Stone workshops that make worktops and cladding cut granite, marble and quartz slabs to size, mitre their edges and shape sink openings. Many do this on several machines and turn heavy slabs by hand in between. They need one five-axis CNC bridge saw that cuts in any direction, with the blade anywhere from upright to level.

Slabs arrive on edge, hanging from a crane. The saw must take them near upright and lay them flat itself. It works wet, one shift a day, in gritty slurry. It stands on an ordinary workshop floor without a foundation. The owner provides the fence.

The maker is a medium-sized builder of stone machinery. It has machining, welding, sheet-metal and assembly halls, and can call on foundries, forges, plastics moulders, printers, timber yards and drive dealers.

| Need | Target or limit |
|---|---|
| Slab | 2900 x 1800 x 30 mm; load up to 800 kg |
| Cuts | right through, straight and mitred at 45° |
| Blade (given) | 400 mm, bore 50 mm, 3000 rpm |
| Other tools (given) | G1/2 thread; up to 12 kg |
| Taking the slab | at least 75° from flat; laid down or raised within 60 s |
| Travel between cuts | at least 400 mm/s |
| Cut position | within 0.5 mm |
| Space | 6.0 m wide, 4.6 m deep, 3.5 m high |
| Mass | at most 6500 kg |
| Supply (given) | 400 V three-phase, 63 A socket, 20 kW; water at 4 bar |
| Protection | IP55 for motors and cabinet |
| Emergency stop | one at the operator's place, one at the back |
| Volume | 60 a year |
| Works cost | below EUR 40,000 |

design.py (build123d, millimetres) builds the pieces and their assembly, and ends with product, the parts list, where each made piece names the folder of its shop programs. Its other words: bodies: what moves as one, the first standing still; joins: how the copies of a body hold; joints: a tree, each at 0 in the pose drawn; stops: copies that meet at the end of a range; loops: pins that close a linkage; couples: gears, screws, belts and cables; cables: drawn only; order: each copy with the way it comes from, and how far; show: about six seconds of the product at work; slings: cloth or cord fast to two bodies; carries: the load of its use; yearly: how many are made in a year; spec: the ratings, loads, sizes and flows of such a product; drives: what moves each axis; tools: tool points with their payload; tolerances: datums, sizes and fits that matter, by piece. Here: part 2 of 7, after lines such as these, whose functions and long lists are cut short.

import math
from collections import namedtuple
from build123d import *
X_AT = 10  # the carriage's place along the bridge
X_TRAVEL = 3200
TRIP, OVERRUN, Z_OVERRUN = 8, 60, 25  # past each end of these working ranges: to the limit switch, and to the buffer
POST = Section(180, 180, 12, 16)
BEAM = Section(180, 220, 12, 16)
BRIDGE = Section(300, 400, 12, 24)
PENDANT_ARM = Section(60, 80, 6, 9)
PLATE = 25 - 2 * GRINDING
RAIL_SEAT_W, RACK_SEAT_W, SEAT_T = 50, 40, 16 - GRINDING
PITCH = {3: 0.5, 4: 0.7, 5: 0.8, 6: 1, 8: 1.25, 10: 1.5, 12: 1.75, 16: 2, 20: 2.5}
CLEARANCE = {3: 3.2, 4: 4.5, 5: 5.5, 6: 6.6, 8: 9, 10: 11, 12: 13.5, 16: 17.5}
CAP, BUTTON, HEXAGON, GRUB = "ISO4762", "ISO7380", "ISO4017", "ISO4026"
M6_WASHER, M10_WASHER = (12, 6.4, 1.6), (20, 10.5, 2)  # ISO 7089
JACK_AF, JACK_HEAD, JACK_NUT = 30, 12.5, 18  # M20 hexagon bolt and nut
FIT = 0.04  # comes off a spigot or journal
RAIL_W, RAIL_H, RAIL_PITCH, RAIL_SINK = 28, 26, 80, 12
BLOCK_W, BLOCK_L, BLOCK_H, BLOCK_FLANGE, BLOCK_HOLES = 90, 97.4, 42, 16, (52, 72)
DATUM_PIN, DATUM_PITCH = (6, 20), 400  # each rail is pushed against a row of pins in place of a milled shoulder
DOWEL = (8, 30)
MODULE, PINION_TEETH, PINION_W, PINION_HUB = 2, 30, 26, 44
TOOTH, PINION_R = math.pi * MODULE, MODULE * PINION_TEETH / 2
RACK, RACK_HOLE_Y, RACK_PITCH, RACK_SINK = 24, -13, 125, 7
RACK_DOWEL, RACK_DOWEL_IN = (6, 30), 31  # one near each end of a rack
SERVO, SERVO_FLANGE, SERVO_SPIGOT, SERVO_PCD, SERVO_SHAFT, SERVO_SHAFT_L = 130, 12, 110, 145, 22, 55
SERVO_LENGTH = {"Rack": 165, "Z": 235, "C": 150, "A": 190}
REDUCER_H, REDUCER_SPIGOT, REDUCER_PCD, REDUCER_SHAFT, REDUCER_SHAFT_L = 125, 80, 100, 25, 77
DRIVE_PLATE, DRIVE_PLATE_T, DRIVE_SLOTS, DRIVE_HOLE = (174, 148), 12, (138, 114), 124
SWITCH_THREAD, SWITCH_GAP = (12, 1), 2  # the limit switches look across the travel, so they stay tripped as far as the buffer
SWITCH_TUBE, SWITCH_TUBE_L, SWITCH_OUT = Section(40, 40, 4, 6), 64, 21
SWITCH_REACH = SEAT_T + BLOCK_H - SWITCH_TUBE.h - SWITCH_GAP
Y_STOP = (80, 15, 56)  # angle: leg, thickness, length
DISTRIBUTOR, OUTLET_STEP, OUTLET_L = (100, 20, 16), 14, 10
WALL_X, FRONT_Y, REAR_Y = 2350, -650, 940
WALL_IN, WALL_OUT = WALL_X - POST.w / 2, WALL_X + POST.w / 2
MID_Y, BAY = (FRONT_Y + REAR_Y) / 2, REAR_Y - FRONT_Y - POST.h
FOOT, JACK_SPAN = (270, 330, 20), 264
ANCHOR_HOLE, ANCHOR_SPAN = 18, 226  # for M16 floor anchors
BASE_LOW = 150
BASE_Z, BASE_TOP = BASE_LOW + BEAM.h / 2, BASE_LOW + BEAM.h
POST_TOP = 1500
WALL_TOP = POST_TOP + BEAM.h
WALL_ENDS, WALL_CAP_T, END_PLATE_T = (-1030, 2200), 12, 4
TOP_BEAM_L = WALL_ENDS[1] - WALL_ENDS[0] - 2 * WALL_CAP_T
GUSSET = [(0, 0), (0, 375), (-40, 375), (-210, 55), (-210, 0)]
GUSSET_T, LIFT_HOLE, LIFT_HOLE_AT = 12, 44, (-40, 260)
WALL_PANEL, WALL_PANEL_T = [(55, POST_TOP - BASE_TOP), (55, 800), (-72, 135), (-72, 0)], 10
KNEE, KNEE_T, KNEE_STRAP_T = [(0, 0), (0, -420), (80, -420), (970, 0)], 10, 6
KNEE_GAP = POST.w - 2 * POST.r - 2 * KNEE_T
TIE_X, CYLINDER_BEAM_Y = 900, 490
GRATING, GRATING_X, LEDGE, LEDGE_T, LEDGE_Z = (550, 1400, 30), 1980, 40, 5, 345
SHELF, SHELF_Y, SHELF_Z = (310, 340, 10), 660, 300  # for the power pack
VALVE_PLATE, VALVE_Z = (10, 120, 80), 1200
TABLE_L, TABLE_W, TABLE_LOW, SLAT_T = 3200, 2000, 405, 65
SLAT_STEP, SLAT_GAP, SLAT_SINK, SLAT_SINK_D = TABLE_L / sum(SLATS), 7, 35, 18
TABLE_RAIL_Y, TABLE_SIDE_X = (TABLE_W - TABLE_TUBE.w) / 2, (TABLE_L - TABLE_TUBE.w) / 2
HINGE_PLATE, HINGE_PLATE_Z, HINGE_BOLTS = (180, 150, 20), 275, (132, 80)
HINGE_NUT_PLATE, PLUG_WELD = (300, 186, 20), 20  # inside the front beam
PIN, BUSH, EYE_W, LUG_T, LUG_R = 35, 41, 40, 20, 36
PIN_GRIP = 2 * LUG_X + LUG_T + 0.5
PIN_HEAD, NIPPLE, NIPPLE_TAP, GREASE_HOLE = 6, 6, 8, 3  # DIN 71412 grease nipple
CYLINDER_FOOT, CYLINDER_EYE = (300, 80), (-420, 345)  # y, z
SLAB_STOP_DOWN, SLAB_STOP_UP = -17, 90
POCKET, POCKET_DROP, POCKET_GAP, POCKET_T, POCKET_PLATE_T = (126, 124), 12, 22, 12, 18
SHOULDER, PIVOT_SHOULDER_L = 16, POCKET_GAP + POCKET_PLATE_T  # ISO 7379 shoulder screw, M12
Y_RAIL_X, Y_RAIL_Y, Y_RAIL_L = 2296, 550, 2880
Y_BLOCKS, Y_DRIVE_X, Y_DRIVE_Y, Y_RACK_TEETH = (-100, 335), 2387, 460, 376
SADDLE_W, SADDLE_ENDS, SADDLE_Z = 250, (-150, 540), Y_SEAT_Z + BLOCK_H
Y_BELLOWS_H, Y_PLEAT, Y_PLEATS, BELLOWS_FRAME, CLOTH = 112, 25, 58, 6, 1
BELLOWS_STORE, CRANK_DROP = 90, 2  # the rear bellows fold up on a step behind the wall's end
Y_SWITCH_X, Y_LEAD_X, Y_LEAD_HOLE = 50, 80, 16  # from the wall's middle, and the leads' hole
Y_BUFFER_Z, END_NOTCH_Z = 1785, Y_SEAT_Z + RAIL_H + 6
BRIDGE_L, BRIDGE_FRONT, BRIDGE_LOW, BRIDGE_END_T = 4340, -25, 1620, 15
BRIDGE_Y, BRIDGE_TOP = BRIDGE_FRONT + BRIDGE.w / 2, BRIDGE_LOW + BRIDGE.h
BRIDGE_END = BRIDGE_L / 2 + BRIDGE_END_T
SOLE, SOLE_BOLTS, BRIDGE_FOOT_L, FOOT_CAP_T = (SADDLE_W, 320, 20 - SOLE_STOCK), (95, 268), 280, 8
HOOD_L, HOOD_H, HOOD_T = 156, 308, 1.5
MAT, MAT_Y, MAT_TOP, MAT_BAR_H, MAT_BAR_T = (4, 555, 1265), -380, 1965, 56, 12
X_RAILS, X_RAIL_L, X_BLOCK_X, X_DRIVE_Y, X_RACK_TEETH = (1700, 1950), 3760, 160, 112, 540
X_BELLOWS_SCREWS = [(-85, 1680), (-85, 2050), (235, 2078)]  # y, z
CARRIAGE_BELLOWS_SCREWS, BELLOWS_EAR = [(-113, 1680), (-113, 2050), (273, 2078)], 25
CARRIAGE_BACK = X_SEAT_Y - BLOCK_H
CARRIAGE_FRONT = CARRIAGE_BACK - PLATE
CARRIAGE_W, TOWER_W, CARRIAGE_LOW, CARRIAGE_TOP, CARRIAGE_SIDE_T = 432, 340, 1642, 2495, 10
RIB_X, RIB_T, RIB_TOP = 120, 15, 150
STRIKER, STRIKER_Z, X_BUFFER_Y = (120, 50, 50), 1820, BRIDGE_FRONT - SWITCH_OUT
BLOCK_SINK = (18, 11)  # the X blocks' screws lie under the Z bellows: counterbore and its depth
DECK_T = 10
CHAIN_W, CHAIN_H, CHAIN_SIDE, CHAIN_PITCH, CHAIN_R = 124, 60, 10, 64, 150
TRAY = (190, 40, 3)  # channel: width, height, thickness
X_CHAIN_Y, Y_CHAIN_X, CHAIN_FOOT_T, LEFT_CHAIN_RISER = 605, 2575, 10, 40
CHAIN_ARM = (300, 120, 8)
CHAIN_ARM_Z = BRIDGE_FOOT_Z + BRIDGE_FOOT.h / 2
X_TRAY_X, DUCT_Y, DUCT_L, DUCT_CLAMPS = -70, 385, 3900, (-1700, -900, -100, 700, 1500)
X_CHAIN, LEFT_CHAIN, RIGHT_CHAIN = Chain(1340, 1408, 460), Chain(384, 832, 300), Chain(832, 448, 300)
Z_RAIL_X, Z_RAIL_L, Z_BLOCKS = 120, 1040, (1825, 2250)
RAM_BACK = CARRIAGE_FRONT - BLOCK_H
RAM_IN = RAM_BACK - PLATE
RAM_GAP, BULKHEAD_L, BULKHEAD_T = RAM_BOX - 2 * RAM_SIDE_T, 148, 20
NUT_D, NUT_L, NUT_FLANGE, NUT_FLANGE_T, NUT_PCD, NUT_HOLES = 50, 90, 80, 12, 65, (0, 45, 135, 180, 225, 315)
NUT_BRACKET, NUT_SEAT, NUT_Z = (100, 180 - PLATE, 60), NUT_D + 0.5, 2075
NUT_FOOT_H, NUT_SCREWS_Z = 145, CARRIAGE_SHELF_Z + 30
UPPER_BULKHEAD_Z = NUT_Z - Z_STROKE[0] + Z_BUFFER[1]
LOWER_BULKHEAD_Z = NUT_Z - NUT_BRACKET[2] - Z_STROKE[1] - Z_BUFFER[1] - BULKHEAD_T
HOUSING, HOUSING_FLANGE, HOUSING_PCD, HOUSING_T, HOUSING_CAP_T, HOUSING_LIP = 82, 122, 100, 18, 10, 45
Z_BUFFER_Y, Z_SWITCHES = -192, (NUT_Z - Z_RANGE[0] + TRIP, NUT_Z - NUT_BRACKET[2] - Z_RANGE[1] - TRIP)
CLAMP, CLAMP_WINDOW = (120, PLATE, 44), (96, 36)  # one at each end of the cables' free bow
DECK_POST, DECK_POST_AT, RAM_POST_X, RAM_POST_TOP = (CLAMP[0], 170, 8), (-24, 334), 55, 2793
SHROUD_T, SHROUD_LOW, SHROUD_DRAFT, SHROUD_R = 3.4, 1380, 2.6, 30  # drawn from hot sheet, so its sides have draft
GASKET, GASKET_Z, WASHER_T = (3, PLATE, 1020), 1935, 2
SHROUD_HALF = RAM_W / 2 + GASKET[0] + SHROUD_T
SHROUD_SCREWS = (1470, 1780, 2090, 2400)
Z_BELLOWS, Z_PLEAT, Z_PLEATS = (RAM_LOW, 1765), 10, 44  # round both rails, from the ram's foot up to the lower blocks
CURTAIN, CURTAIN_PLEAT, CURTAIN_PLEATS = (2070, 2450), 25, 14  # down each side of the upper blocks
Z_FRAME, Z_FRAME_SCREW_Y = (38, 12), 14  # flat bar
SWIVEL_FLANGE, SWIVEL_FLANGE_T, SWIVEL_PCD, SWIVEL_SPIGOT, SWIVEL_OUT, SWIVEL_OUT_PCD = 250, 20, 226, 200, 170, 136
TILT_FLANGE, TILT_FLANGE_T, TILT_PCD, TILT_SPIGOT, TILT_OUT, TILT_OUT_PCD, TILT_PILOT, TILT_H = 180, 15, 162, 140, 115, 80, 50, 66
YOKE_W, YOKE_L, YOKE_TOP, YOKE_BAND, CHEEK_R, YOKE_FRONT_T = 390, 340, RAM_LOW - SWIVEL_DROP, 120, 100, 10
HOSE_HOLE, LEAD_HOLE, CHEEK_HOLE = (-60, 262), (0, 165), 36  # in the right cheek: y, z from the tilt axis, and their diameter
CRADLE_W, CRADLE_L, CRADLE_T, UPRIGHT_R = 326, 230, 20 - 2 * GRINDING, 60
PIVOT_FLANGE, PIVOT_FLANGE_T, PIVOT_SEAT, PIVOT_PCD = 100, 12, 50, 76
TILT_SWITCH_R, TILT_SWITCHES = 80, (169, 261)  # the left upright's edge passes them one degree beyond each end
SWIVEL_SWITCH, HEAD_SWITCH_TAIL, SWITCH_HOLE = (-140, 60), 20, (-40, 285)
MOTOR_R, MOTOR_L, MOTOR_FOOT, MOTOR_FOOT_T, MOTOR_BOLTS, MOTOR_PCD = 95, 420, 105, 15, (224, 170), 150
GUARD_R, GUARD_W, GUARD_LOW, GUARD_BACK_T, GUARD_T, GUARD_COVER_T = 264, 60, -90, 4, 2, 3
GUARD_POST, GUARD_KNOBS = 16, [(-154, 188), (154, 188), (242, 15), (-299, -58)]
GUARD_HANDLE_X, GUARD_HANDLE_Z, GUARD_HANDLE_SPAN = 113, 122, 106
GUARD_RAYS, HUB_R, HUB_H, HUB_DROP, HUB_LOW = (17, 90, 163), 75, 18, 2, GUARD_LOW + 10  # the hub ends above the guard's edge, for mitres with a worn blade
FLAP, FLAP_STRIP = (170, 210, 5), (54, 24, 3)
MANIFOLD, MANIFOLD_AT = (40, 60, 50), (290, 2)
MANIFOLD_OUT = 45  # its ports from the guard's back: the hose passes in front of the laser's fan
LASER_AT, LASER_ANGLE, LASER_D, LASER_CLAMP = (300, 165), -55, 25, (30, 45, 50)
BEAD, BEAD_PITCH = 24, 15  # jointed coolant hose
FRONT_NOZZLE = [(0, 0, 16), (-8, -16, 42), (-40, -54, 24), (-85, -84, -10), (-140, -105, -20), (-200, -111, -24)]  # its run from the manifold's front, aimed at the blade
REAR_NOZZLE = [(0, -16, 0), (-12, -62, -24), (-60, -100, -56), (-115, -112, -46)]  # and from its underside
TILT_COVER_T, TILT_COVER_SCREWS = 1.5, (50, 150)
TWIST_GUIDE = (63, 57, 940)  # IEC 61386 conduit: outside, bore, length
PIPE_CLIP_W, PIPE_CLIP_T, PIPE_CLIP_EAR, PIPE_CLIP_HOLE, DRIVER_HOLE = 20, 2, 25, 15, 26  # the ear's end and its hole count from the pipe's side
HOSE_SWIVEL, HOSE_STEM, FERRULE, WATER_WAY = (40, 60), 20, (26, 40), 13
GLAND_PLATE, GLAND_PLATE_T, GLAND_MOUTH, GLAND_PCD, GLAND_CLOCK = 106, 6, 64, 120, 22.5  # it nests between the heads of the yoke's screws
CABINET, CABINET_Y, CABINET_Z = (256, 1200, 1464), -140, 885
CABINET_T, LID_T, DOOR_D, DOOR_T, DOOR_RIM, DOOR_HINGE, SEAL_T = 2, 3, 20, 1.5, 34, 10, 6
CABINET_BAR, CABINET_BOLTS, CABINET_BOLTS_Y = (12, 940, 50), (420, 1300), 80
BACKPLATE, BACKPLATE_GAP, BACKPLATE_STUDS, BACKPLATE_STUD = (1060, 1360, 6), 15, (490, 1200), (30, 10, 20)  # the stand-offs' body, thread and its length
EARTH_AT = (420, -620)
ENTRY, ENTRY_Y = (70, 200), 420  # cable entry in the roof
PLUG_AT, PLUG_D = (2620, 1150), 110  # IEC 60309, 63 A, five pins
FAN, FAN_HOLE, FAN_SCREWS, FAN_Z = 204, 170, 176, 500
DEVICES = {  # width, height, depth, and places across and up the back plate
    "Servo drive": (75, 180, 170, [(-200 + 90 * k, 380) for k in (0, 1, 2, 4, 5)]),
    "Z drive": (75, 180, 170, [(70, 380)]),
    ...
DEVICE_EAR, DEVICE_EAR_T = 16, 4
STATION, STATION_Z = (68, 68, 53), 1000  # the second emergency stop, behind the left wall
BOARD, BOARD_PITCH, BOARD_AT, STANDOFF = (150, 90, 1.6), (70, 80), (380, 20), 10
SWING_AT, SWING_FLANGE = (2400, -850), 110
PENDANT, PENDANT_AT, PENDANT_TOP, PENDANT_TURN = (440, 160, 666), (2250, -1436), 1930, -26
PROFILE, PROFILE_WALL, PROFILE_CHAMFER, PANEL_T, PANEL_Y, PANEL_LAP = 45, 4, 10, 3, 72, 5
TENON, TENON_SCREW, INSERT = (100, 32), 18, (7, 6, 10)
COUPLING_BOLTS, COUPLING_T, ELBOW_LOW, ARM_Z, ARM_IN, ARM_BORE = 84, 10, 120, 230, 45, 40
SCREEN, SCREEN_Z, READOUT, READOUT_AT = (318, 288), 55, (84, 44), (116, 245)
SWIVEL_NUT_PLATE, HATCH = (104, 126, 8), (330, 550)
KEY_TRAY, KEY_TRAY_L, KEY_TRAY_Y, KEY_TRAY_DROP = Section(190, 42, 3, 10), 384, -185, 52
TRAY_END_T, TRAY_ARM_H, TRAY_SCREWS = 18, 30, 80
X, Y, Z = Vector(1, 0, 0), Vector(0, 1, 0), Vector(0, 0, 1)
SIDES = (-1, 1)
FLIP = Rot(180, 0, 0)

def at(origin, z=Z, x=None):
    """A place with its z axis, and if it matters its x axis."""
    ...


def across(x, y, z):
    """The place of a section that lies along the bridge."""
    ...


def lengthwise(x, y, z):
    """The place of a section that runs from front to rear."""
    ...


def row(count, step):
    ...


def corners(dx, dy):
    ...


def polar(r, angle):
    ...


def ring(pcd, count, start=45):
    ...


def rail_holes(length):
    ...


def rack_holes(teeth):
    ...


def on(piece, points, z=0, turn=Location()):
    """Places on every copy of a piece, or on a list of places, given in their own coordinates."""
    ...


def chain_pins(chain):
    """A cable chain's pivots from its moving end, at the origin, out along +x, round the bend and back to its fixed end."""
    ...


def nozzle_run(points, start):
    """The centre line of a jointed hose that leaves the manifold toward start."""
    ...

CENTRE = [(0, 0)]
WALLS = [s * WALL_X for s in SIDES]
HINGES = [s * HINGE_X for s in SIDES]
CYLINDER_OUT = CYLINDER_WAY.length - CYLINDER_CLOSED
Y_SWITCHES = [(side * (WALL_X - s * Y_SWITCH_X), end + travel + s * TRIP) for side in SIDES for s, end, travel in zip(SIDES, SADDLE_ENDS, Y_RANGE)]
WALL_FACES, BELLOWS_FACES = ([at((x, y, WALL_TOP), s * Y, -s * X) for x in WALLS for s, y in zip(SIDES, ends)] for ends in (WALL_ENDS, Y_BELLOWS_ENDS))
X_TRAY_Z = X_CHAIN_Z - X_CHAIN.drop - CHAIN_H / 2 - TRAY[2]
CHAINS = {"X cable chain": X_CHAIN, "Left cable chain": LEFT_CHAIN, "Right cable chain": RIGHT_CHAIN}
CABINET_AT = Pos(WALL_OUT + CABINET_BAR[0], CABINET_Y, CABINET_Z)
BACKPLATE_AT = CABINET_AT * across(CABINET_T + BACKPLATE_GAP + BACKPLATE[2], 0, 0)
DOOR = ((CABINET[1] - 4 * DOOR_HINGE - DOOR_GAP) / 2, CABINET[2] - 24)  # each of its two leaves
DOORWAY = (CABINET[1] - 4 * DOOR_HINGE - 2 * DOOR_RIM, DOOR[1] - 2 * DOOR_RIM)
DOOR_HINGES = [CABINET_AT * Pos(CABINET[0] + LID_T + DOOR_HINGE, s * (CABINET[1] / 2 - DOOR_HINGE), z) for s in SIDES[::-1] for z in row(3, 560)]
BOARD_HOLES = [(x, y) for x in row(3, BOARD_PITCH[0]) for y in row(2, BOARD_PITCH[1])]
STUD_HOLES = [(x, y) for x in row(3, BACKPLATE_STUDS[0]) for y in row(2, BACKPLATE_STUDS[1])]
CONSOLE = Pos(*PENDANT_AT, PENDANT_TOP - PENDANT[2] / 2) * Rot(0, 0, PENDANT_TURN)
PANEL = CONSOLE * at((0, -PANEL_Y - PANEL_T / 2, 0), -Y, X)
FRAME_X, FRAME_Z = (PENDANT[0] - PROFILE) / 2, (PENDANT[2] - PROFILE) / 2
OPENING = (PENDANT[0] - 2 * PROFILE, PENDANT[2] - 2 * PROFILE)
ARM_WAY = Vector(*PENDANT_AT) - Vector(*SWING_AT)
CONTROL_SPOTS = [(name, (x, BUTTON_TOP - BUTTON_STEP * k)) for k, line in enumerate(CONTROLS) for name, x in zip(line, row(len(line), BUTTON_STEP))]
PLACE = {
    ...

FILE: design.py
    "Door hinge pin": [place * Rot(0, 0, 180) for place in DOOR_HINGES],
    "Door hinge socket": [place * Rot(0, 0, turn) for place, turn in zip(DOOR_HINGES, [-90] * 3 + [90] * 3)],
    "Earth stud": [CABINET_AT * at(p, way) for s in SIDES[::-1] for p, way in (
        ((200, s * (CABINET[1] / 2 - CABINET_T), EARTH_AT[1]), -s * Y), ((CABINET[0] + LID_T + DOOR_D, s * 480, EARTH_AT[1]), -X))],
    "Mains plug": [lengthwise(*PLUG_AT, PLUG_D / 2)],
    "Back plate": [BACKPLATE_AT],
    "Relay board": [BACKPLATE_AT * Pos(*BOARD_AT, STANDOFF)],
    "Cable entry": [CABINET_AT * at((CABINET[0] / 2, ENTRY_Y, s * (CABINET[2] / 2 + LID_T)), s * Z, X) for s in SIDES],
    "Filter fan": [CABINET_AT * lengthwise(CABINET[0] / 2, CABINET[1] / 2, FAN_Z / 5)],
    "Outlet filter": [CABINET_AT * lengthwise(CABINET[0] / 2, CABINET[1] / 2, FAN_Z + 100)],
    "Isolator handle": [CABINET_AT * lengthwise(CABINET[0] / 2, CABINET[1] / 2, FAN_Z - 150)],
    **{name: [BACKPLATE_AT * Pos(*p) for p in device[3]] for name, device in DEVICES.items()},
    # pendant
    "Arm swivel": [Pos(*SWING_AT, PENDANT_TOP), CONSOLE * Pos(0, 0, PENDANT[2] / 2)],
    "Arm elbow": [at((*SWING_AT, PENDANT_TOP), Z, ARM_WAY), at((*PENDANT_AT, PENDANT_TOP), Z, -ARM_WAY)],
    "Side profile": [CONSOLE * at((s * FRAME_X, 0, 0), Z, s * X) for s in SIDES],
    "Top profile": [CONSOLE * at((0, 0, FRAME_Z), X, Z)],
    "Bottom profile": [CONSOLE * at((0, 0, -FRAME_Z), X, -Z)],
    "Pendant corner": [CONSOLE * at((i * FRAME_X, 0, j * FRAME_Z), -i * j * Y, i * X) for j in SIDES for i in SIDES],
    "Front panel": [PANEL],
    "Rear panel": [PANEL * Pos(0, 0, -2 * PANEL_Y)],
    "Hatch": [PANEL * Pos(0, 0, -2 * PANEL_Y - PANEL_T) * FLIP],
    "Swivel nut plate": [CONSOLE * Pos(0, 0, PENDANT[2] / 2 - PROFILE_WALL)],
    "Screen": [PANEL * Pos(0, SCREEN_Z)],
    "Readout": [PANEL * Pos(s * READOUT_AT[0], READOUT_AT[1]) for s in SIDES],
    "Contact block": [PANEL * Pos(*p) for _, p in CONTROL_SPOTS],
    **{kind: [PANEL * Pos(*p) for name, p in CONTROL_SPOTS if name == kind] for kind, _ in CONTROL_SPOTS},
    "Keyboard tray": [CONSOLE * across(0, KEY_TRAY_Y, -PENDANT[2] / 2 - KEY_TRAY_DROP)],
    "Keyboard": [CONSOLE * Pos(-38, KEY_TRAY_Y, KEY_TRAY.h / 2 - PENDANT[2] / 2 - KEY_TRAY_DROP)],
    "Mouse": [CONSOLE * Pos(152, KEY_TRAY_Y, KEY_TRAY.h / 2 - PENDANT[2] / 2 - KEY_TRAY_DROP)],
}
# Pieces that share their origin with another
for piece, other in {
    "Power pack": "Pack shelf", "Water valve": "Valve plate", "Stop station": "Station plate", "Y rail seat": "Y rail", "Y rack seat": "Y rack", "X rail seat": "X rail", "X rack seat": "X rack",
    "Hinge bush": "Hinge lug", "Pocket back": "Pocket spacer", "Reducer output": "Reducer", "Mat bar": "Splash mat", "Lubricator shelf": "Lubricator", "Lubricator bowl": "Lubricator",
    "Nut bracket": "Ball nut", "Thrust bearing outer": "Thrust bearing inner", "Foot bearing outer": "Foot bearing inner", "Screw lock nut": "Bearing cap",
    "Swivel reducer": "Ram foot", "Swivel output": "Ram foot", "Swivel input": "C servo", "C rotor": "C servo", "Tilt input": "A servo", "A rotor": "A servo",
    "Rear tilt cover": "Front tilt cover", "Tilt pivot": "Left cheek", "Tilt bush": "Left upright", "Spindle shaft": "Spindle motor", "Guard back": "Spindle motor", "Line laser": "Laser clamp",
    "Door seal": "Door", "Isolator": "Isolator handle", "Screen glass": "Screen", "Readout window": "Readout", "Pendant handle": "Side profile",
}.items():
    PLACE[piece] = PLACE[other]
PLACE["Rack rotor"] = PLACE["Reducer input"] = on("Reducer", CENTRE, REDUCER_H)
PLACE["Rack servo"] = [place * Rot(0, 0, turn) for place, turn in zip(PLACE["Rack rotor"], (-90, 90, 0))]  # the Y servos' plugs stay under their hoods, clear of the X chain
PLACE["Switch lug"] = [at((s * ((X_TRAVEL + STRIKER[0]) / 2 + TRIP), X_BUFFER_Y, STRIKER_Z + STRIKER[2] / 2 + SWITCH_GAP + SWITCH_REACH), -Z, X) for s in SIDES] + [
    at((X_AT + NUT_BRACKET[0] / 2 + SWITCH_GAP + SWITCH_REACH, RAM_IN - SWITCH_OUT, z), -X, -Z) for z in Z_SWITCHES]
Z_STOPS = [(UPPER_BULKHEAD_Z, -Z), (LOWER_BULKHEAD_Z + BULKHEAD_T, Z)]
PLACE |= {
    "Drive plate": [place * Rot(0, 0, turn) for place, turn in zip(PLACE["Reducer"], (0, 0, 90))],
    "Pinion": on("Reducer", CENTRE, -REDUCER_SHAFT_L),
    "Buffer": PLACE["Y stop"] + PLACE["X stop"],
    "Z buffer": [at((X_AT, Z_BUFFER_Y, z), way) for z, way in Z_STOPS],
    "Limit switch": [Pos(x, y, WALL_TOP + SWITCH_TUBE.h) for x, y in Y_SWITCHES] + PLACE["Switch lug"],
    "Head switch": on("Ram foot", [SWIVEL_SWITCH]) + on("Left cheek", [polar(TILT_SWITCH_R, a) for a in TILT_SWITCHES], 0, FLIP),
    "Station button": on("Stop station", CENTRE, STATION[2]),
    "Table switch": [Pos(TIE_X, REAR_Y, BASE_TOP)],
    "Cable clamp": on("Deck post", [(0, DECK_POST[1] / 2 - CLAMP[1])]) + [Pos(X_AT + RAM_POST_X, RAM_BACK - PLATE / 2, RAM_POST_TOP)] + [
        at((x, DUCT_Y, X_TRAY_Z + TRAY[2]), Z, Y) for x in DUCT_CLAMPS],
    **dict.fromkeys(("Hose swivel", "Hose swivel stem"), on("Hose swivel clip", [(0, HOSE_SWIVEL[1] / 4)], HOSE_SWIVEL[0] / 2, Rot(-90, 0, 0))),
    "Jack nut": on("Foot plate", [(0, y) for y in row(2, JACK_SPAN)], FOOT[2]) + [Pos(x, TABLE_RAIL_Y, BASE_TOP) for x in (-TABLE_SIDE_X, *HINGES, TABLE_SIDE_X)],
    "Pin circlip": on("Pin", CENTRE, PIN_GRIP + 0.05),
    "Grease nipple": on("Pin", CENTRE, -PIN_HEAD, FLIP) + on("Tilt pivot", CENTRE, -PIVOT_FLANGE_T, FLIP),
    "Cylinder rod": on("Cylinder barrel", CENTRE, CYLINDER_OUT),
    "Pocket plate": on("Pocket spacer", CENTRE, POCKET_GAP),
    "Slab stop": on("Pocket spacer", CENTRE, POCKET_GAP / 2, Rot(0, 0, SLAB_STOP_DOWN)),
    "Slab stop pivot": on("Pocket spacer", CENTRE, PIVOT_SHOULDER_L),
    "Mat strip": on("Splash mat", CENTRE, MAT[0]),
    "Chain anchor": [PLACE[name][0] * Pos(*chain_pins(chain)[-1]) * at((0, -CHAIN_H / 2, s * (CHAIN_W / 2 + 16)), Y, -s * X) for name, chain in CHAINS.items() for s in SIDES],
    "Chain pin": on("X cable chain", chain_pins(X_CHAIN)[:-1], CHAIN_W / 2) + on("X cable chain", chain_pins(X_CHAIN)[:-1], -CHAIN_W / 2, FLIP),
    "Guard post": on("Guard rim", GUARD_KNOBS),
    "Guard knob": on("Guard cover", GUARD_KNOBS, GUARD_COVER_T),
    "Guard handle": on("Guard cover", [(s * GUARD_HANDLE_X, GUARD_HANDLE_Z) for s in SIDES], GUARD_COVER_T),
    "Hub cap": on("Hub band", CENTRE, HUB_H),
    "Flap strip": on("Splash flap", CENTRE, FLAP[2]),
    "Hose tail": on("Manifold", [(MANIFOLD[0] / 2, 0)], 0, Rot(0, 90, 0)),
    "Front nozzle hose": on("Manifold", CENTRE, MANIFOLD[2] / 2),
    "Rear nozzle hose": on("Manifold", [(0, -MANIFOLD[1] / 2)]),
    "Back plate stud": on("Back plate", STUD_HOLES, -BACKPLATE[2]),
    "Back plate nut": on("Back plate", STUD_HOLES),
    "Standoff": on("Relay board", BOARD_HOLES, -STANDOFF),
    "Pendant arm": [PLACE["Arm elbow"][0] * across(ARM_WAY.length / 2, 0, ARM_Z)],
    "Left tray end": on("Keyboard tray", CENTRE, -KEY_TRAY_L / 2),
    "Right tray end": on("Keyboard tray", CENTRE, KEY_TRAY_L / 2),
}
NOZZLES = {"Front nozzle hose": (FRONT_NOZZLE, Z), "Rear nozzle hose": (REAR_NOZZLE, -Y)}
PLACE["Nozzle tip"] = [PLACE[name][0] * at(nozzle_run(*run) @ 1, nozzle_run(*run) % 1) * Pos(0, 0, BEAD_PITCH) for name, run in NOZZLES.items()]

# ================================================================ screws: standard, thread, length, thickness clamped, places of the heads
Screw = namedtuple("Screw", "standard d length grip places")
TO_X, FROM_X = Rot(0, 90, 0), Rot(0, -90, 0)
Y_BELLOWS_SCREWS = [(x, Y_BELLOWS_H - Y_PLEAT / 2) for x in row(2, SADDLE_W - Y_PLEAT)]
DOOR_SCREWS = [(DOOR[0] / 2 - DOOR_RIM + 12, y) for y in row(3, 600)] + [(0, s * (DOOR[1] / 2 - DOOR_RIM + 12)) for s in SIDES]
HATCH_SCREWS = [(x, y) for x in row(2, HATCH[0] - 20) for y in row(3, HATCH[1] / 2 - 10)]
HANDLE_SPAN = OPENING[1] - 2 * TENON_SCREW
SCREEN_SCREWS, READOUT_SCREWS = corners(SCREEN[0] - 18, SCREEN[1] - 18), [(x, 0) for x in row(2, READOUT[0] - 12)]
PIPE_CLIPS = {"Guide clip": TWIST_GUIDE[0], "Hose swivel clip": HOSE_SWIVEL[0]}
EARTH_POINTS = [  # back plate, frame, bridge, carriage, ram, yoke
    *on("Back plate", [EARTH_AT]), *on("Pack shelf", [(SHELF[0] / 2 - 12, 0)]), lengthwise(2000, BRIDGE_FRONT + BRIDGE.w, BRIDGE_TOP - 80),
    *on("Deck", [(-100, 560)], DECK_T), *on("Ram plate", [(-60, 230)], PLATE), *on("Left cheek", [(130, 290)], PLATE),
]
SCREWS = {
    "Jack bolt": Screw(HEXAGON, 20, 50, 50 - FOOT[2], [p * Pos(0, 0, 50 - FOOT[2]) for p in PLACE["Jack nut"][:-4]]),
    "Rest bolt": Screw(HEXAGON, 20, 40, TABLE_LOW - JACK_HEAD - BASE_TOP, [p * Pos(0, 0, TABLE_LOW - JACK_HEAD - BASE_TOP) for p in PLACE["Jack nut"][-4:]]),
    "Hinge screw": Screw(CAP, 16, 50, HINGE_PLATE[2] + BEAM.wall, on("Hinge plate", corners(*HINGE_BOLTS), HINGE_PLATE[2])),
    "Slat screw": Screw(BUTTON, 8, 40, SLAT_T - SLAT_SINK, [p for slat in ("Wide slat", "Narrow slat") for p in on(slat, [(0, s * TABLE_RAIL_Y) for s in SIDES], SLAT_T - SLAT_SINK)]),
    "Pack screw": Screw(CAP, 8, 16, 6, on("Power pack", corners(220, 310), 6)),
    "Valve screw": Screw(BUTTON, 6, 12, 4, on("Water valve", [(x, 0) for x in row(2, 84)], 4)),
    "Station screw": Screw(BUTTON, 6, 12, 4, on("Stop station", [(x, 0) for x in row(2, 84)], 4)),
    "Y stop screw": Screw(CAP, 10, 30, Y_STOP[1], [p * at((x, WALL_TOP + Y_STOP[1] - Y_BUFFER_Z, 45), Y) for p in PLACE["Y stop"] for x in row(2, Y_STOP[2] / 2)]),
    "Switch bracket screw": Screw(BUTTON, 6, 50, SWITCH_TUBE.h, on(PLACE["Limit switch"][:4], [(0, y) for y in row(2, SWITCH_TUBE_L - 20)])),
    "Wall end screw": Screw(BUTTON, 8, 16, END_PLATE_T, on(WALL_FACES, [(x, y - BEAM.h / 2) for x, y in corners(130, 140)], END_PLATE_T)),
    "Y rail screw": Screw(CAP, 8, 25, RAIL_H - RAIL_SINK, on("Y rail", rail_holes(Y_RAIL_L), RAIL_H - RAIL_SINK)),
    "X rail screw": Screw(CAP, 8, 25, RAIL_H - RAIL_SINK, on("X rail", rail_holes(X_RAIL_L), RAIL_H - RAIL_SINK)),
    "Z rail screw": Screw(CAP, 8, 25, RAIL_H - RAIL_SINK, on("Z rail", rail_holes(Z_RAIL_L), RAIL_H - RAIL_SINK)),
    "Y rack screw": Screw(CAP, 6, 30, RACK - RACK_SINK, on("Y rack", rack_holes(Y_RACK_TEETH), RACK - RACK_SINK)),
    "X rack screw": Screw(CAP, 6, 30, RACK - RACK_SINK, on("X rack", rack_holes(X_RACK_TEETH), RACK - RACK_SINK)),
    **{f"{axis} block screw": Screw(CAP, 10, 35, PLATE, on(f"{axis} block", corners(*BLOCK_HOLES), BLOCK_H + PLATE)) for axis in "YZ"},
    "X block screw": Screw(CAP, 10, 25, PLATE - BLOCK_SINK[1], on("X block", corners(*BLOCK_HOLES), BLOCK_H + PLATE - BLOCK_SINK[1])),
    **{f"{axis} servo screw": Screw(CAP, 8, 25, SERVO_FLANGE, on(f"{axis} servo", ring(SERVO_PCD, 4), SERVO_FLANGE)) for axis in SERVO_LENGTH},
    "Reducer screw": Screw(CAP, 10, 30, DRIVE_PLATE_T, on("Reducer", ring(REDUCER_PCD, 4), -DRIVE_PLATE_T, FLIP)),
    "Drive plate screw": Screw(CAP, 10, 30, DRIVE_PLATE_T + M10_WASHER[2], on("Drive plate", corners(*DRIVE_SLOTS), M10_WASHER[2])),
    "Pinion screw": Screw(GRUB, 8, 10, 0, on("Pinion", [(-REDUCER_SHAFT / 2 - 10 + FIT / 2, 0)], (PINION_W + PINION_HUB) / 2, FROM_X)),
    "Sole screw": Screw(CAP, 16, 40, SOLE[2], on("Bridge sole", [(x, y) for x in row(3, SOLE_BOLTS[0]) for y in row(2, SOLE_BOLTS[1])], SOLE[2])),
    "Saddle end screw": Screw(BUTTON, 6, 12, END_PLATE_T, on("Saddle end plate", [(x, SADDLE_Z + PLATE / 2 - WALL_TOP) for x in row(2, 140)], END_PLATE_T)),
    "Hood screw": Screw(BUTTON, 5, 10, HOOD_T, [p * at((s * (SADDLE_W / 2 + HOOD_T), y, -PLATE / 2), s * X) for p in PLACE["Drive hood"] for s in SIDES for y in row(2, 70)]),
    "Wall bellows screw": Screw(BUTTON, 5, 10, END_PLATE_T, on(BELLOWS_FACES, Y_BELLOWS_SCREWS, END_PLATE_T)),
    "Saddle bellows screw": Screw(BUTTON, 5, 10, END_PLATE_T, on("Saddle end plate", Y_BELLOWS_SCREWS, 0, FLIP)),
    "Bridge bellows screw": Screw(BUTTON, 5, 20, BRIDGE_END_T, [at((s * BRIDGE_END, *p), s * X) for s in SIDES for p in X_BELLOWS_SCREWS]),
    "Carriage bellows screw": Screw(BUTTON, 5, 16, BELLOWS_FRAME, [at((X_AT + s * (CARRIAGE_W / 2 + CARRIAGE_SIDE_T + BELLOWS_FRAME), *p), s * X) for s in SIDES for p in CARRIAGE_BELLOWS_SCREWS]),
    "Ram bellows screw": Screw(BUTTON, 5, 50, Z_FRAME[0], [p * at((0, Z_FRAME[0] / 2, 0), Y) for p in on("Ram bellows frame", [(x, 0) for x in row(2, 300)]) + PLACE["Curtain head"]]),
    "Slide bellows screw": Screw(BUTTON, 5, 20, CARRIAGE_SIDE_T, [
        at((X_AT + s * (CARRIAGE_W / 2 + CARRIAGE_SIDE_T), RAM_BACK + Z_FRAME_SCREW_Y, z), s * X) for s in SIDES for z in (Z_BELLOWS[1] - Z_FRAME[1] / 2, CURTAIN[0] + Z_FRAME[1] / 2)]),
    "Distributor screw": Screw(BUTTON, 5, 25, DISTRIBUTOR[2], on("Oil distributor", [(x, 0) for x in row(2, DISTRIBUTOR[0] - 16)], DISTRIBUTOR[2])),
    "Mat bar screw": Screw(CAP, 8, 25, MAT_BAR_T, on("Mat bar", [(MAT[1] / 2 + x, 0) for x in (20, 55)], -MAT_BAR_T, FLIP)),
    "Mat screw": Screw(BUTTON, 8, 16, MAT[0] + 4, on("Mat strip", [(x, 0) for x in row(5, 125)], 4)),
    "Y chain screw": Screw(BUTTON, 8, 16, CHAIN_ARM[2], [at((s * Y_CHAIN_X + x, BRIDGE_Y, CHAIN_ARM_Z + (s < 0) * CHAIN_ARM[2]), -s * Z) for s in SIDES for x in row(2, 70)]),
    "X chain screw": Screw(BUTTON, 8, 20, DECK_T, [PLACE["X cable chain"][0] * at((0, -CHAIN_H / 2 - DECK_T, z), -Y) for z in row(2, 70)]),
    "Anchor screw": Screw(BUTTON, 6, 16, 4 + TRAY[2], on("Chain anchor", CENTRE, 4)),
    "Deck screw": Screw(CAP, 8, 25, DECK_T, on("Deck", [(s * RIB_X, PLATE + y) for s in SIDES for y in (40, RIB_TOP - 25)], DECK_T)),
    "Clamp screw": Screw(BUTTON, 5, 50, CLAMP[2], on("Cable clamp", [(x, 0) for x in row(2, (CLAMP[0] + CLAMP_WINDOW[0]) / 2)], CLAMP[2])),
    "Clip screw": Screw(BUTTON, 6, 12, PIPE_CLIP_T, [p for clip, d in PIPE_CLIPS.items() for p in on(clip, [(x, 0) for x in row(2, d + 2 * PIPE_CLIP_HOLE)], PIPE_CLIP_T)]),
    "Gland screw": Screw(BUTTON, 6, 16, GLAND_PLATE_T, on("Gland plate", ring(GLAND_PCD, 4), -GLAND_PLATE_T, FLIP)),
    "Lubricator screw": Screw(BUTTON, 6, 12, 4, on("Lubricator", corners(80, 116), 4)),
    "Junction box screw": Screw(BUTTON, 5, 16, DECK_T, on("Junction box", [(x, 0) for x in (-20, 0)], -DECK_T, FLIP)),
    "Nut bracket screw": Screw(CAP, 10, 40, PLATE, [at((X_AT + x, CARRIAGE_BACK, NUT_SCREWS_Z + z), Y) for x, z in corners(70, 24)]),
    "Ball nut screw": Screw(CAP, 8, 25, NUT_FLANGE_T, on("Ball nut", [polar(NUT_PCD / 2, a) for a in NUT_HOLES], NUT_FLANGE_T)),
    "Housing screw": Screw(CAP, 8, 45, HOUSING_T + HOUSING_CAP_T, on("Bearing cap", ring(HOUSING_PCD, 4), HOUSING_CAP_T)),
    "Shroud screw": Screw(BUTTON, 6, 16, SHROUD_T + GASKET[0] + WASHER_T, [at((X_AT + s * (SHROUD_HALF + WASHER_T), RAM_BACK - PLATE / 2, z), s * X) for s in SIDES for z in SHROUD_SCREWS]),
    "Swivel screw": Screw(CAP, 10, 40, SWIVEL_FLANGE_T, on("Swivel reducer", ring(SWIVEL_PCD, 8)[:-1], SWIVEL_FLANGE_T)),
    "Yoke screw": Screw(CAP, 12, 45, PLATE, on("Yoke top", ring(SWIVEL_OUT_PCD, 8), -PLATE, FLIP)),
    "Swivel dog": Screw(CAP, 8, 16, 0, on("Yoke top", [SWIVEL_SWITCH])),  # its head lies under the switch at the swivel's zero
    "Tilt reducer screw": Screw(CAP, 8, 30, TILT_FLANGE_T, on("Tilt reducer", ring(TILT_PCD, 8, 22.5), TILT_FLANGE_T)),
    "Cradle screw": Screw(CAP, 10, 40, CRADLE_T, on("Right upright", ring(TILT_OUT_PCD, 6, 0), -CRADLE_T / 2, FLIP)),
    "Tilt pivot screw": Screw(CAP, 8, 25, PIVOT_FLANGE_T, on("Tilt pivot", ring(PIVOT_PCD, 4), -PIVOT_FLANGE_T, FLIP)),
    "Tilt cover screw": Screw(BUTTON, 5, 10, TILT_COVER_T, [PLACE["Front tilt cover"][0] * at((-PLATE / 2, s * (CHEEK_R + TILT_COVER_T), z), s * Y) for s in SIDES for z in TILT_COVER_SCREWS]),
    "Motor screw": Screw(CAP, 12, 35, MOTOR_FOOT_T, on("Cradle plate", corners(*MOTOR_BOLTS), -MOTOR_FOOT_T, FLIP)),
    "Guard screw": Screw(BUTTON, 8, 16, GUARD_BACK_T, on("Guard back", ring(MOTOR_PCD, 4), GUARD_BACK_T)),
    "Guard handle screw": Screw(BUTTON, 6, 12, GUARD_COVER_T, on("Guard handle", [(0, y) for y in row(2, GUARD_HANDLE_SPAN)], -GUARD_COVER_T, FLIP)),
    "Flap screw": Screw(BUTTON, 4, 16, FLAP[2] + FLAP_STRIP[2] + GUARD_T, on("Flap strip", [(x, 0) for x in row(2, 32)], FLAP_STRIP[2])),
    "Manifold screw": Screw(BUTTON, 6, 12, GUARD_BACK_T, on("Manifold", [(x, 21) for x in row(2, 22)], -MANIFOLD_OUT - GUARD_BACK_T, FLIP)),
    "Laser clamp screw": Screw(BUTTON, 6, 12, GUARD_BACK_T, on("Laser clamp", CENTRE, -LASER_CLAMP[2] / 2 - GUARD_BACK_T, FLIP)),
    "Laser set screw": Screw(GRUB, 8, 10, 0, on("Laser clamp", CENTRE, (LASER_D - FIT) / 2 + 10)),

    "Cabinet screw": Screw(CAP, 10, 12, CABINET_T, [CABINET_AT * across(CABINET_T, CABINET_BOLTS_Y + y, z) for y in row(3, CABINET_BOLTS[0]) for z in row(2, CABINET_BOLTS[1])]),
    "Device screw": Screw(BUTTON, 5, 10, DEVICE_EAR_T, [p for name, device in DEVICES.items() for p in on(name, [(0, y) for y in row(2, device[1] + DEVICE_EAR)], DEVICE_EAR_T)]),
    "Earth screw": Screw(BUTTON, 6, 10, M6_WASHER[2], [place * Pos(0, 0, M6_WASHER[2]) for place in EARTH_POINTS]),
    "Board screw": Screw(BUTTON, 3, 6, BOARD[2], on("Relay board", BOARD_HOLES, BOARD[2])),
    "Entry screw": Screw(BUTTON, 5, 25, 12 + LID_T, on("Cable entry", corners(ENTRY[0] + 20, ENTRY[1] + 20), 12)),
    "Filter screw": Screw(BUTTON, 4, 16, 6 + CABINET_T, [p for name in ("Filter fan", "Outlet filter") for p in on(name, corners(FAN_SCREWS, FAN_SCREWS), 6)]),
    "Door screw": Screw(CAP, 6, 35, LID_T + DOOR_D + DOOR_T + M6_WASHER[2], on("Door", DOOR_SCREWS, DOOR_T + M6_WASHER[2])),
    "Cabinet post screw": Screw(BUTTON, 6, 10, LID_T, [PLACE["Cabinet post"][0] * at((0, y, z), X) for y, z in corners(54, DOORWAY[1] - 24)]),
    "Column screw": Screw(BUTTON, 6, 20, COUPLING_T, on("Arm swivel", corners(COUPLING_BOLTS, COUPLING_BOLTS), COUPLING_T)[:4]),
    "Pendant screw": Screw(BUTTON, 6, 20, COUPLING_T + PROFILE_WALL, on("Arm swivel", corners(COUPLING_BOLTS, COUPLING_BOLTS), COUPLING_T)[4:]),
    "Hatch screw": Screw(BUTTON, 3, 6, PANEL_T, on("Hatch", HATCH_SCREWS, PANEL_T)),
    "Arm screw": Screw(BUTTON, 6, 16, 10, on("Arm elbow", [(ARM_IN + x, 0) for x in (20, 60)], ARM_Z + PENDANT_ARM.h / 2 + 10)),
    "Corner screw": Screw(BUTTON, 6, 16, PROFILE_WALL, [CONSOLE * at((x, 0, s * PENDANT[2] / 2), s * Z) for s in SIDES for x in row(2, OPENING[0] - 2 * TENON_SCREW)]),
    "Pendant handle screw": Screw(CAP, 6, 30, 14 + PROFILE_WALL, [p * at((PROFILE / 2 + 14, 0, z), X) for p in PLACE["Side profile"] for z in row(2, HANDLE_SPAN)]),
    "Instrument screw": Screw(BUTTON, 4, 10, PANEL_T, on("Screen", SCREEN_SCREWS, -PANEL_T, FLIP) + on("Readout", READOUT_SCREWS, -PANEL_T, FLIP)),
    "Tray screw": Screw(CAP, 6, 45, TRAY_ARM_H + M6_WASHER[2], [CONSOLE * at((s * (KEY_TRAY_L + TRAY_END_T) / 2, y, -PENDANT[2] / 2 - TRAY_ARM_H - M6_WASHER[2]), -Z) for s in SIDES for y in row(2, TRAY_SCREWS)]),
}
# Threaded ends of bought parts
STUDS = {
    "Buffer": Screw(None, 10, 15, 0, PLACE["Buffer"]),
    "Z buffer": Screw(None, 8, 18, 0, PLACE["Z buffer"]),
    "Limit switch": Screw(None, SWITCH_THREAD[0], 16, 0, PLACE["Limit switch"]),
    "Head switch": Screw(None, SWITCH_THREAD[0], (YOKE_W - CRADLE_W) / 2 - SWITCH_GAP, 0, PLACE["Head switch"]),
    "Table switch": Screw(None, SWITCH_THREAD[0], 24, 0, PLACE["Table switch"]),
    "Slab stop pivot": Screw(None, 12, PIVOT_SHOULDER_L + 18, PIVOT_SHOULDER_L, PLACE["Slab stop pivot"]),
    "Guard knob": Screw(None, 8, 16, GUARD_COVER_T, PLACE["Guard knob"]),
    "Standoff": Screw(None, 3, 6, 0, PLACE["Standoff"]),
}
# Parallel pins: diameter and length, and the places of their inner ends
RAIL_LENGTHS, HALF_IN = {"X": X_RAIL_L, "Y": Y_RAIL_L, "Z": Z_RAIL_L}, -DOWEL[1] / 2
DOWELS = {
    **{f"{axis} rail pin": (DATUM_PIN, on(f"{axis} rail", [(x, -(RAIL_W + DATUM_PIN[0]) / 2) for x in row(math.ceil(length / DATUM_PITCH), DATUM_PITCH)], -SEAT_T)) for axis, length in RAIL_LENGTHS.items()},
    **{f"{axis} rack dowel": (RACK_DOWEL, on(f"{axis} rack", [(x, RACK_HOLE_Y) for x in row(2, round(teeth * TOOTH) - 2 * RACK_DOWEL_IN)], -RACK_DOWEL[1] / 2))
       for axis, teeth in (("X", X_RACK_TEETH), ("Y", Y_RACK_TEETH))},  # reamed through rack and seat once the rack is set parallel to its rail
    "Z block pin": (DATUM_PIN, [at((X_AT + s * (Z_RAIL_X - (BLOCK_W + DATUM_PIN[0]) / 2), CARRIAGE_FRONT + SEAT_T, z + dz), -Y) for s in SIDES for z in Z_BLOCKS for dz in row(2, 64)]),
    "Sole dowel": (DOWEL, on("Bridge sole", corners(*SOLE_BOLTS)[::3], HALF_IN)),  # reamed once the bridge is square
    "Swivel dowel": (DOWEL, on("Swivel reducer", [polar(SWIVEL_PCD / 2, 247.5)], HALF_IN)),
    "Yoke dowel": (DOWEL, on("Yoke top", [polar(SWIVEL_OUT_PCD / 2, 22.5)], -HALF_IN, FLIP)),
    "Tilt dowel": (DOWEL, on("Tilt reducer", [polar(TILT_PCD / 2, 90)], HALF_IN)),
    "Cradle dowel": (DOWEL, on("Right upright", [polar(TILT_OUT_PCD / 2, -90)], CRADLE_T / 2 - HALF_IN, FLIP)),
    "Motor dowel": (DOWEL, on("Cradle plate", corners(MOTOR_BOLTS[0], 100)[::3], -HALF_IN, FLIP)),
}
NUTTED = ("Flap", "Anchor", "Entry", "Filter")
PLACE |= {name: screw.places for name, screw in SCREWS.items()} | {name: places for name, (_, places) in DOWELS.items()}
PLACE |= {
    "Shroud washer": on("Shroud screw", CENTRE, -WASHER_T),
    "Earth washer": on("Earth screw", CENTRE, -M6_WASHER[2]),
    "Tray washer": on("Tray screw", CENTRE, -M6_WASHER[2]),
    "Door washer": on("Door screw", CENTRE, -M6_WASHER[2]),
    "Drive plate washer": on("Drive plate screw", CENTRE, -M10_WASHER[2]),
    "Door boss": on("Door", DOOR_SCREWS, -DOOR_D),
    **{f"{what} nut": on(f"{what} screw", CENTRE, -SCREWS[f"{what} screw"].grip, FLIP) for what in (*NUTTED, "Door")},
    "Corner insert": [place for name in ("Corner screw", "Pendant handle screw", "Tray screw") for place in on(name, CENTRE, -SCREWS[name].grip - 0.05)],
    "Cheek grommet": on("Right cheek", [HOSE_HOLE, LEAD_HOLE], PLATE),
    "Pendant grommet": [CONSOLE * Pos(0, 0, PENDANT[2] / 2)],
    "Lead grommet": [Pos(x + s * Y_LEAD_X, WALL_ENDS[1] + BELLOWS_STORE / 2, WALL_TOP - CRANK_DROP) for x in WALLS for s in SIDES],
}

# ================================================================ shared features
LOW, HIGH = (Align.CENTER, Align.CENTER, Align.MIN), (Align.CENTER, Align.CENTER, Align.MAX)
CUT = Mode.SUBTRACT


def rod(d, z0, z1, points=CENTRE, mode=Mode.ADD):
    """Rounds along z, added to or cut from the part that is being built."""
    with Locations(*[(x, y, z0) for x, y in points]):
        Cylinder(d / 2, z1 - z0, align=LOW, mode=mode)


def slab(w, h, z0, z1, points=CENTRE, mode=Mode.ADD):
    """The same for rectangular blocks."""
    with Locations(*[(x, y, z0) for x, y in points]):
        Box(w, h, z1 - z0, align=LOW, mode=mode)


def screw_holes(part, piece, clear=(), tap=(), blind=(), copy=0):
    """Drills a piece for the screws named: clearance holes, threads through one wall, and blind threads."""
    room, home = part.part.bounding_box(), PLACE[piece][copy].inverse()
    for name in (*clear, *tap, *blind):
        _, d, length, grip, places = (SCREWS | STUDS)[name]
        mouths = [home * p * Pos(0, 0, -grip) for p in places]
        near = [m for m in mouths if all(lo - grip - 1 < v < hi + grip + 1 for lo, v, hi in zip(room.min, m.position, room.max))]
        with Locations(*near):
            if name in clear:
                rod(CLEARANCE[d], 0, grip, mode=CUT)
            elif name in tap:
                rod(d, -PLATE - 2, 0, mode=CUT)
            else:
                thread, core = math.ceil(length - grip + 2 * PITCH[d]), d - PITCH[d]
                rod(d, -thread, 0, mode=CUT)
                rod(core, -thread - 2 * PITCH[d], 0, mode=CUT)
                with Locations((0, 0, -thread - 2 * PITCH[d])):
                    Cone(0, core / 2, 0.3 * core, align=HIGH, mode=CUT)


def dowel_holes(part, piece, name, past=PLATE):
    """Reams a piece for the pins named, to a distance past their ends."""
    (d, length), places = DOWELS[name]
    room, home = part.part.bounding_box(), PLACE[piece][0].inverse()
    middles = [home * p * Pos(0, 0, length / 2) for p in places]
    with Locations(*[m for m in middles if all(lo - 1 < v < hi + 1 for lo, v, hi in zip(room.min, m.position, room.max))]):
        Cylinder(d / 2, length + 2 * past, mode=CUT)


def outline(points):
    """A closed outline in the sketch that is being drawn."""
    area = sum(a[0] * b[1] - a[1] * b[0] for a, b in zip(points, [*points[1:], points[0]]))
    Polygon(*(points if area > 0 else points[::-1]), align=None)


def touch(point, r, side):
    """Where a line from the point touches a circle about the origin, anticlockwise of it for side 1."""
    return polar(r, math.degrees(math.atan2(point[1], point[0]) + side * math.acos(r / math.hypot(*point))))


def lug_sketch(r, points, bore):
    """An eye about the origin that runs out to the points, given anticlockwise."""
    with BuildSketch() as lug:
        with BuildLine():
            start, end = touch(points[0], r, -1), touch(points[-1], r, 1)
            sides = Polyline(start, *points, end)
            TangentArc(end, start, tangent=sides % 1)
        make_face()
        Circle(bore / 2, mode=CUT)
    return lug.sketch


def strip_sketch(points, t, r):
    """The section of bent sheet: one face runs through the points, the metal lies to its left, and r is the inside radius."""
    line = [Vector(p) for p in points]
    lefts = [Z.cross(b - a).normalized() for a, b in zip(line, line[1:])]
    turns = list(zip([lefts[0], *lefts], [*lefts, lefts[-1]]))
    other = [p + (a + b) * (t / (1 + a.dot(b))) for p, (a, b) in zip(line, turns)]
    with BuildSketch() as strip:
        outline([(p.X, p.Y) for p in line + other[::-1]])
        for p, q, (a, b) in list(zip(line, other, turns))[1:-1]:
            inner, outer = (q, p) if a.cross(b).Z > 0 else (p, q)
            fillet(strip.vertices().sort_by_distance(inner)[0], r)
            fillet(strip.vertices().sort_by_distance(outer)[0], r + t)
    return strip.sketch


def folded(facets, folds, t):
    """A hood of sheet round its inside facets. The pairs in folds are bent at a radius of one thickness; other common edges are welded seams."""
    facets = [[Vector(p) for p in facet] for facet in facets]
    middle = sum((p for facet in facets for p in facet), Vector()) / sum(map(len, facets))
    sides = lambda facet: list(zip(facet, facet[1:] + facet[:1]))
    normal = lambda facet: sum((a.cross(b) for a, b in sides(facet)), Vector()).normalized()
    facets = [f if normal(f).dot(f[0] - middle) > 0 else f[::-1] for f in facets]
    roots = {}
    with BuildPart() as hood:
        for k, facet in enumerate(facets):
            n, edges = normal(facet), []
            for a, b in sides(facet):
                other = next((j for j, f in enumerate(facets) if j != k and a in f and b in f), None)
                bent = (k, other) in folds or (other, k) in folds
                setback = t * math.tan(math.acos(n.dot(normal(facets[other]))) / 2) if bent else 0 if other is None else 0.4
                edges.append((n.cross(b - a).normalized(), setback, other))
            flat = []
            for p, (u, i, _), (v, j, _) in zip(facet, edges[-1:] + edges, edges):
                c = u.dot(v)
                flat.append(p + (u * (i - j * c) + v * (j - i * c)) / (1 - c * c))
            extrude(Face(Wire.make_polygon(flat)), t, dir=n)
            roots |= {(k, edge[2]): ends for edge, ends in zip(edges, sides(flat))}
        for k, j in folds:
            (a, b), (d, c), n = roots[k, j], roots[j, k], normal(facets[k])
            way = (b - a).normalized()
            a, b = a + way * max((c - a).dot(way), 0), b + way * min((d - b).dot(way), 0)
            revolve(Face(Wire.make_polygon([a, b, b + n * t, a + n * t])), Axis(a - n * t, way), n.get_angle(normal(facets[j])))
    return hood.part


def tube(section, length, piece=None, vent=True, **holes):
    """A length of box section along z, with a vent in its underside."""
    with BuildPart() as box:
        with BuildSketch():
            RectangleRounded(section.w, section.h, section.r)
            RectangleRounded(section.w - 2 * section.wall, section.h - 2 * section.wall, section.r - section.wall, mode=CUT)
        extrude(amount=length / 2, both=True)
        if vent:
            with Locations(at((0, -section.h / 2, length / 2 - 25), Y)):
                rod(7, 0, section.wall, mode=CUT)
        if piece:
            screw_holes(box, piece, **holes)
    return box.part


def angle_bar(w, h, t, length):
    with BuildPart() as bar:
        with BuildSketch():
            outline([(0, 0), (w, 0), (w, t), (t, t), (t, h), (0, h)])
        extrude(amount=length / 2, both=True)
    return bar.part


def turned(profile):
    """A piece of revolution about z from its (radius, z) corners."""
    with BuildPart() as piece:
        with BuildSketch(Plane.XZ):
            outline(profile)
        revolve(axis=Axis.Z)
    return piece.part


def break_ends(part, size):
    """Lead-in chamfers on the circles at both ends of a round part."""
    rims = part.edges().filter_by(GeomType.CIRCLE).group_by(Axis.Z)
    chamfer(rims[0] + rims[-1], size)


# ================================================================ frame
def make_foot_plate():
    with BuildPart() as plate:
        with BuildSketch():
            RectangleRounded(*FOOT[:2], 10)
            with Locations(*[(x, 0) for x in row(2, ANCHOR_SPAN)]):
                Circle(ANCHOR_HOLE / 2, mode=CUT)
        extrude(amount=FOOT[2])
        screw_holes(plate, "Foot plate", tap=["Jack bolt"])
    return plate.part


def make_post():
    return tube(POST, POST_TOP - FOOT[2])


def make_middle_leg():
    return tube(POST, BASE_LOW - FOOT[2])


def make_front_beam():
    with BuildPart() as beam:
        add(tube(BEAM, 2 * WALL_IN, "Front beam", clear=["Hinge screw"]))
        with Locations(*[at((-BEAM.w / 2, HINGE_PLATE_Z - BASE_Z, x + dx), X) for x in HINGES for dx in row(2, 60)]):  # for the nut plates' plug welds
            rod(PLUG_WELD, 0, BEAM.wall, mode=CUT)
    return beam.part


def make_hinge_nut_plate():
    with BuildPart() as plate:  # leads the cylinders' pull into the beam's corners
        Box(*HINGE_NUT_PLATE, align=HIGH)
        screw_holes(plate, "Hinge nut plate", tap=["Hinge screw"])
    return plate.part


def make_rear_beam():
    return tube(BEAM, 2 * WALL_IN, "Rear beam", tap=["Rest bolt", "Table switch"])


def make_tie_beam():
    return tube(BEAM, BAY)


def make_cylinder_beam():
    return tube(BEAM, 2 * TIE_X - BEAM.w)


def make_top_beam():
    with BuildPart() as beam:  # tapped for either wall
        add(tube(BEAM, TOP_BEAM_L, "Top beam", tap=["Y stop screw", "Switch bracket screw"]))
        screw_holes(beam, "Top beam", tap=["Switch bracket screw"], copy=1)
    return beam.part


def make_top_beam_cap():
    with BuildPart() as cap:
        with BuildSketch():
            RectangleRounded(BEAM.w, BEAM.h, BEAM.r)
        extrude(amount=WALL_CAP_T)
        screw_holes(cap, "Top beam cap", tap=["Wall end screw"])
    return cap.part


def make_base_lug():
    face, under = CYLINDER_BEAM_Y - BEAM.w / 2 - CYLINDER_FOOT[0], BASE_LOW - CYLINDER_FOOT[1]
    with BuildPart() as lug:  # wraps the cylinder beam's lower front corner
        extrude(lug_sketch(LUG_R, [(face + 150, under - 20), (face + 150, under), (face, under), (face, under + 42), (face - 40, under + 42)], PIN), LUG_T / 2, both=True)
    return lug.part


def make_gusset():
    with BuildPart() as gusset:
        with BuildSketch():
            outline(GUSSET)
            with Locations(LIFT_HOLE_AT):
                Circle(LIFT_HOLE / 2, mode=CUT)
        extrude(amount=GUSSET_T / 2, both=True)
    return gusset.part


def make_wall_panel():
    with BuildPart() as panel:  # its slope sheds the slurry toward the table
        extrude(strip_sketch(WALL_PANEL, WALL_PANEL_T, 2 * WALL_PANEL_T), BAY / 2, both=True)
    return panel.part


def make_knee_plate():
    with BuildPart() as plate:
        with BuildSketch():
            outline(KNEE)
        extrude(amount=KNEE_T / 2, both=True)
    return plate.part


def make_knee_strap():
    end = Vector(KNEE[3]) + (Vector(KNEE[2]) - Vector(KNEE[3])).normalized() * 16
    with BuildPart() as strap:  # closes the knee's underside
        extrude(strip_sketch([KNEE[1], KNEE[2], end], KNEE_STRAP_T, 2 * KNEE_STRAP_T), KNEE_GAP / 2, both=True)
    return strap.part


def make_ledge():
    return angle_bar(LEDGE, LEDGE, LEDGE_T, GRATING[0])


def make_grating():
    bars, rods, web = 18, 14, 5
    step_x, step_y = (GRATING[0] - web) / bars, (GRATING[1] - web) / rods
    with BuildPart() as grating:
        with BuildSketch():
            Rectangle(*GRATING[:2])
            with GridLocations(step_x, step_y, bars, rods):
                Rectangle(step_x - web, step_y - web, mode=CUT)
        extrude(amount=GRATING[2])
    return grating.part


def make_pack_shelf():
    with BuildPart() as shelf:
        Box(*SHELF, align=HIGH)
        screw_holes(shelf, "Pack shelf", tap=["Pack screw", "Earth screw"])
    return shelf.part


def make_power_pack():
    with BuildPart() as pack:
        slab(260, 280, 6, 260)  # tank
        fillet(pack.edges().filter_by(Axis.Z), 15)
        slab(260, 334, 0, 6)
        rod(110, 260, 300, [(30, 45)])
        rod(175, 300, 560, [(30, 45)])  # pump motor
        slab(80, 70, 260, 350, [(-80, -95)])  # valve block with the relief valve
        slab(140, 46, 350, 396, [(-50, -95)])  # 4/3 solenoid valve
        rod(45, 260, 295, [(90, -100)])  # filler
        screw_holes(pack, "Power pack", clear=["Pack screw"])
    return pack.part


def make_valve_plate():
    with BuildPart() as plate:
        Box(*VALVE_PLATE[1:], VALVE_PLATE[0], align=HIGH)
        screw_holes(plate, "Valve plate", tap=["Valve screw"])
    return plate.part


def make_water_valve():
    with BuildPart() as valve:
        slab(104, 40, 0, 4)
        slab(50, 110, 4, 48)
        rod(40, 48, 100, [(0, -20)])  # coil
        rod(27, 48, 90, [(0, 32)])  # pressure switch
        with Locations(at((0, 0, 26), Y)):
            Cylinder(8, 110, mode=CUT)
        screw_holes(valve, "Water valve", clear=["Valve screw"])
    return valve.part


def make_stop_station():
    with BuildPart() as station:
        Box(*STATION, align=LOW)
        fillet(station.edges().filter_by(Axis.Z), 6)
        slab(104, 40, 0, 4)
        rod(22, STATION[2] - 15, STATION[2], mode=CUT)
        screw_holes(station, "Stop station", clear=["Station screw"])
    return station.part


def make_cabinet_bar():
    with BuildPart() as bar:
        Box(*CABINET_BAR)
        screw_holes(bar, "Cabinet bar", tap=["Cabinet screw"])
    return bar.part
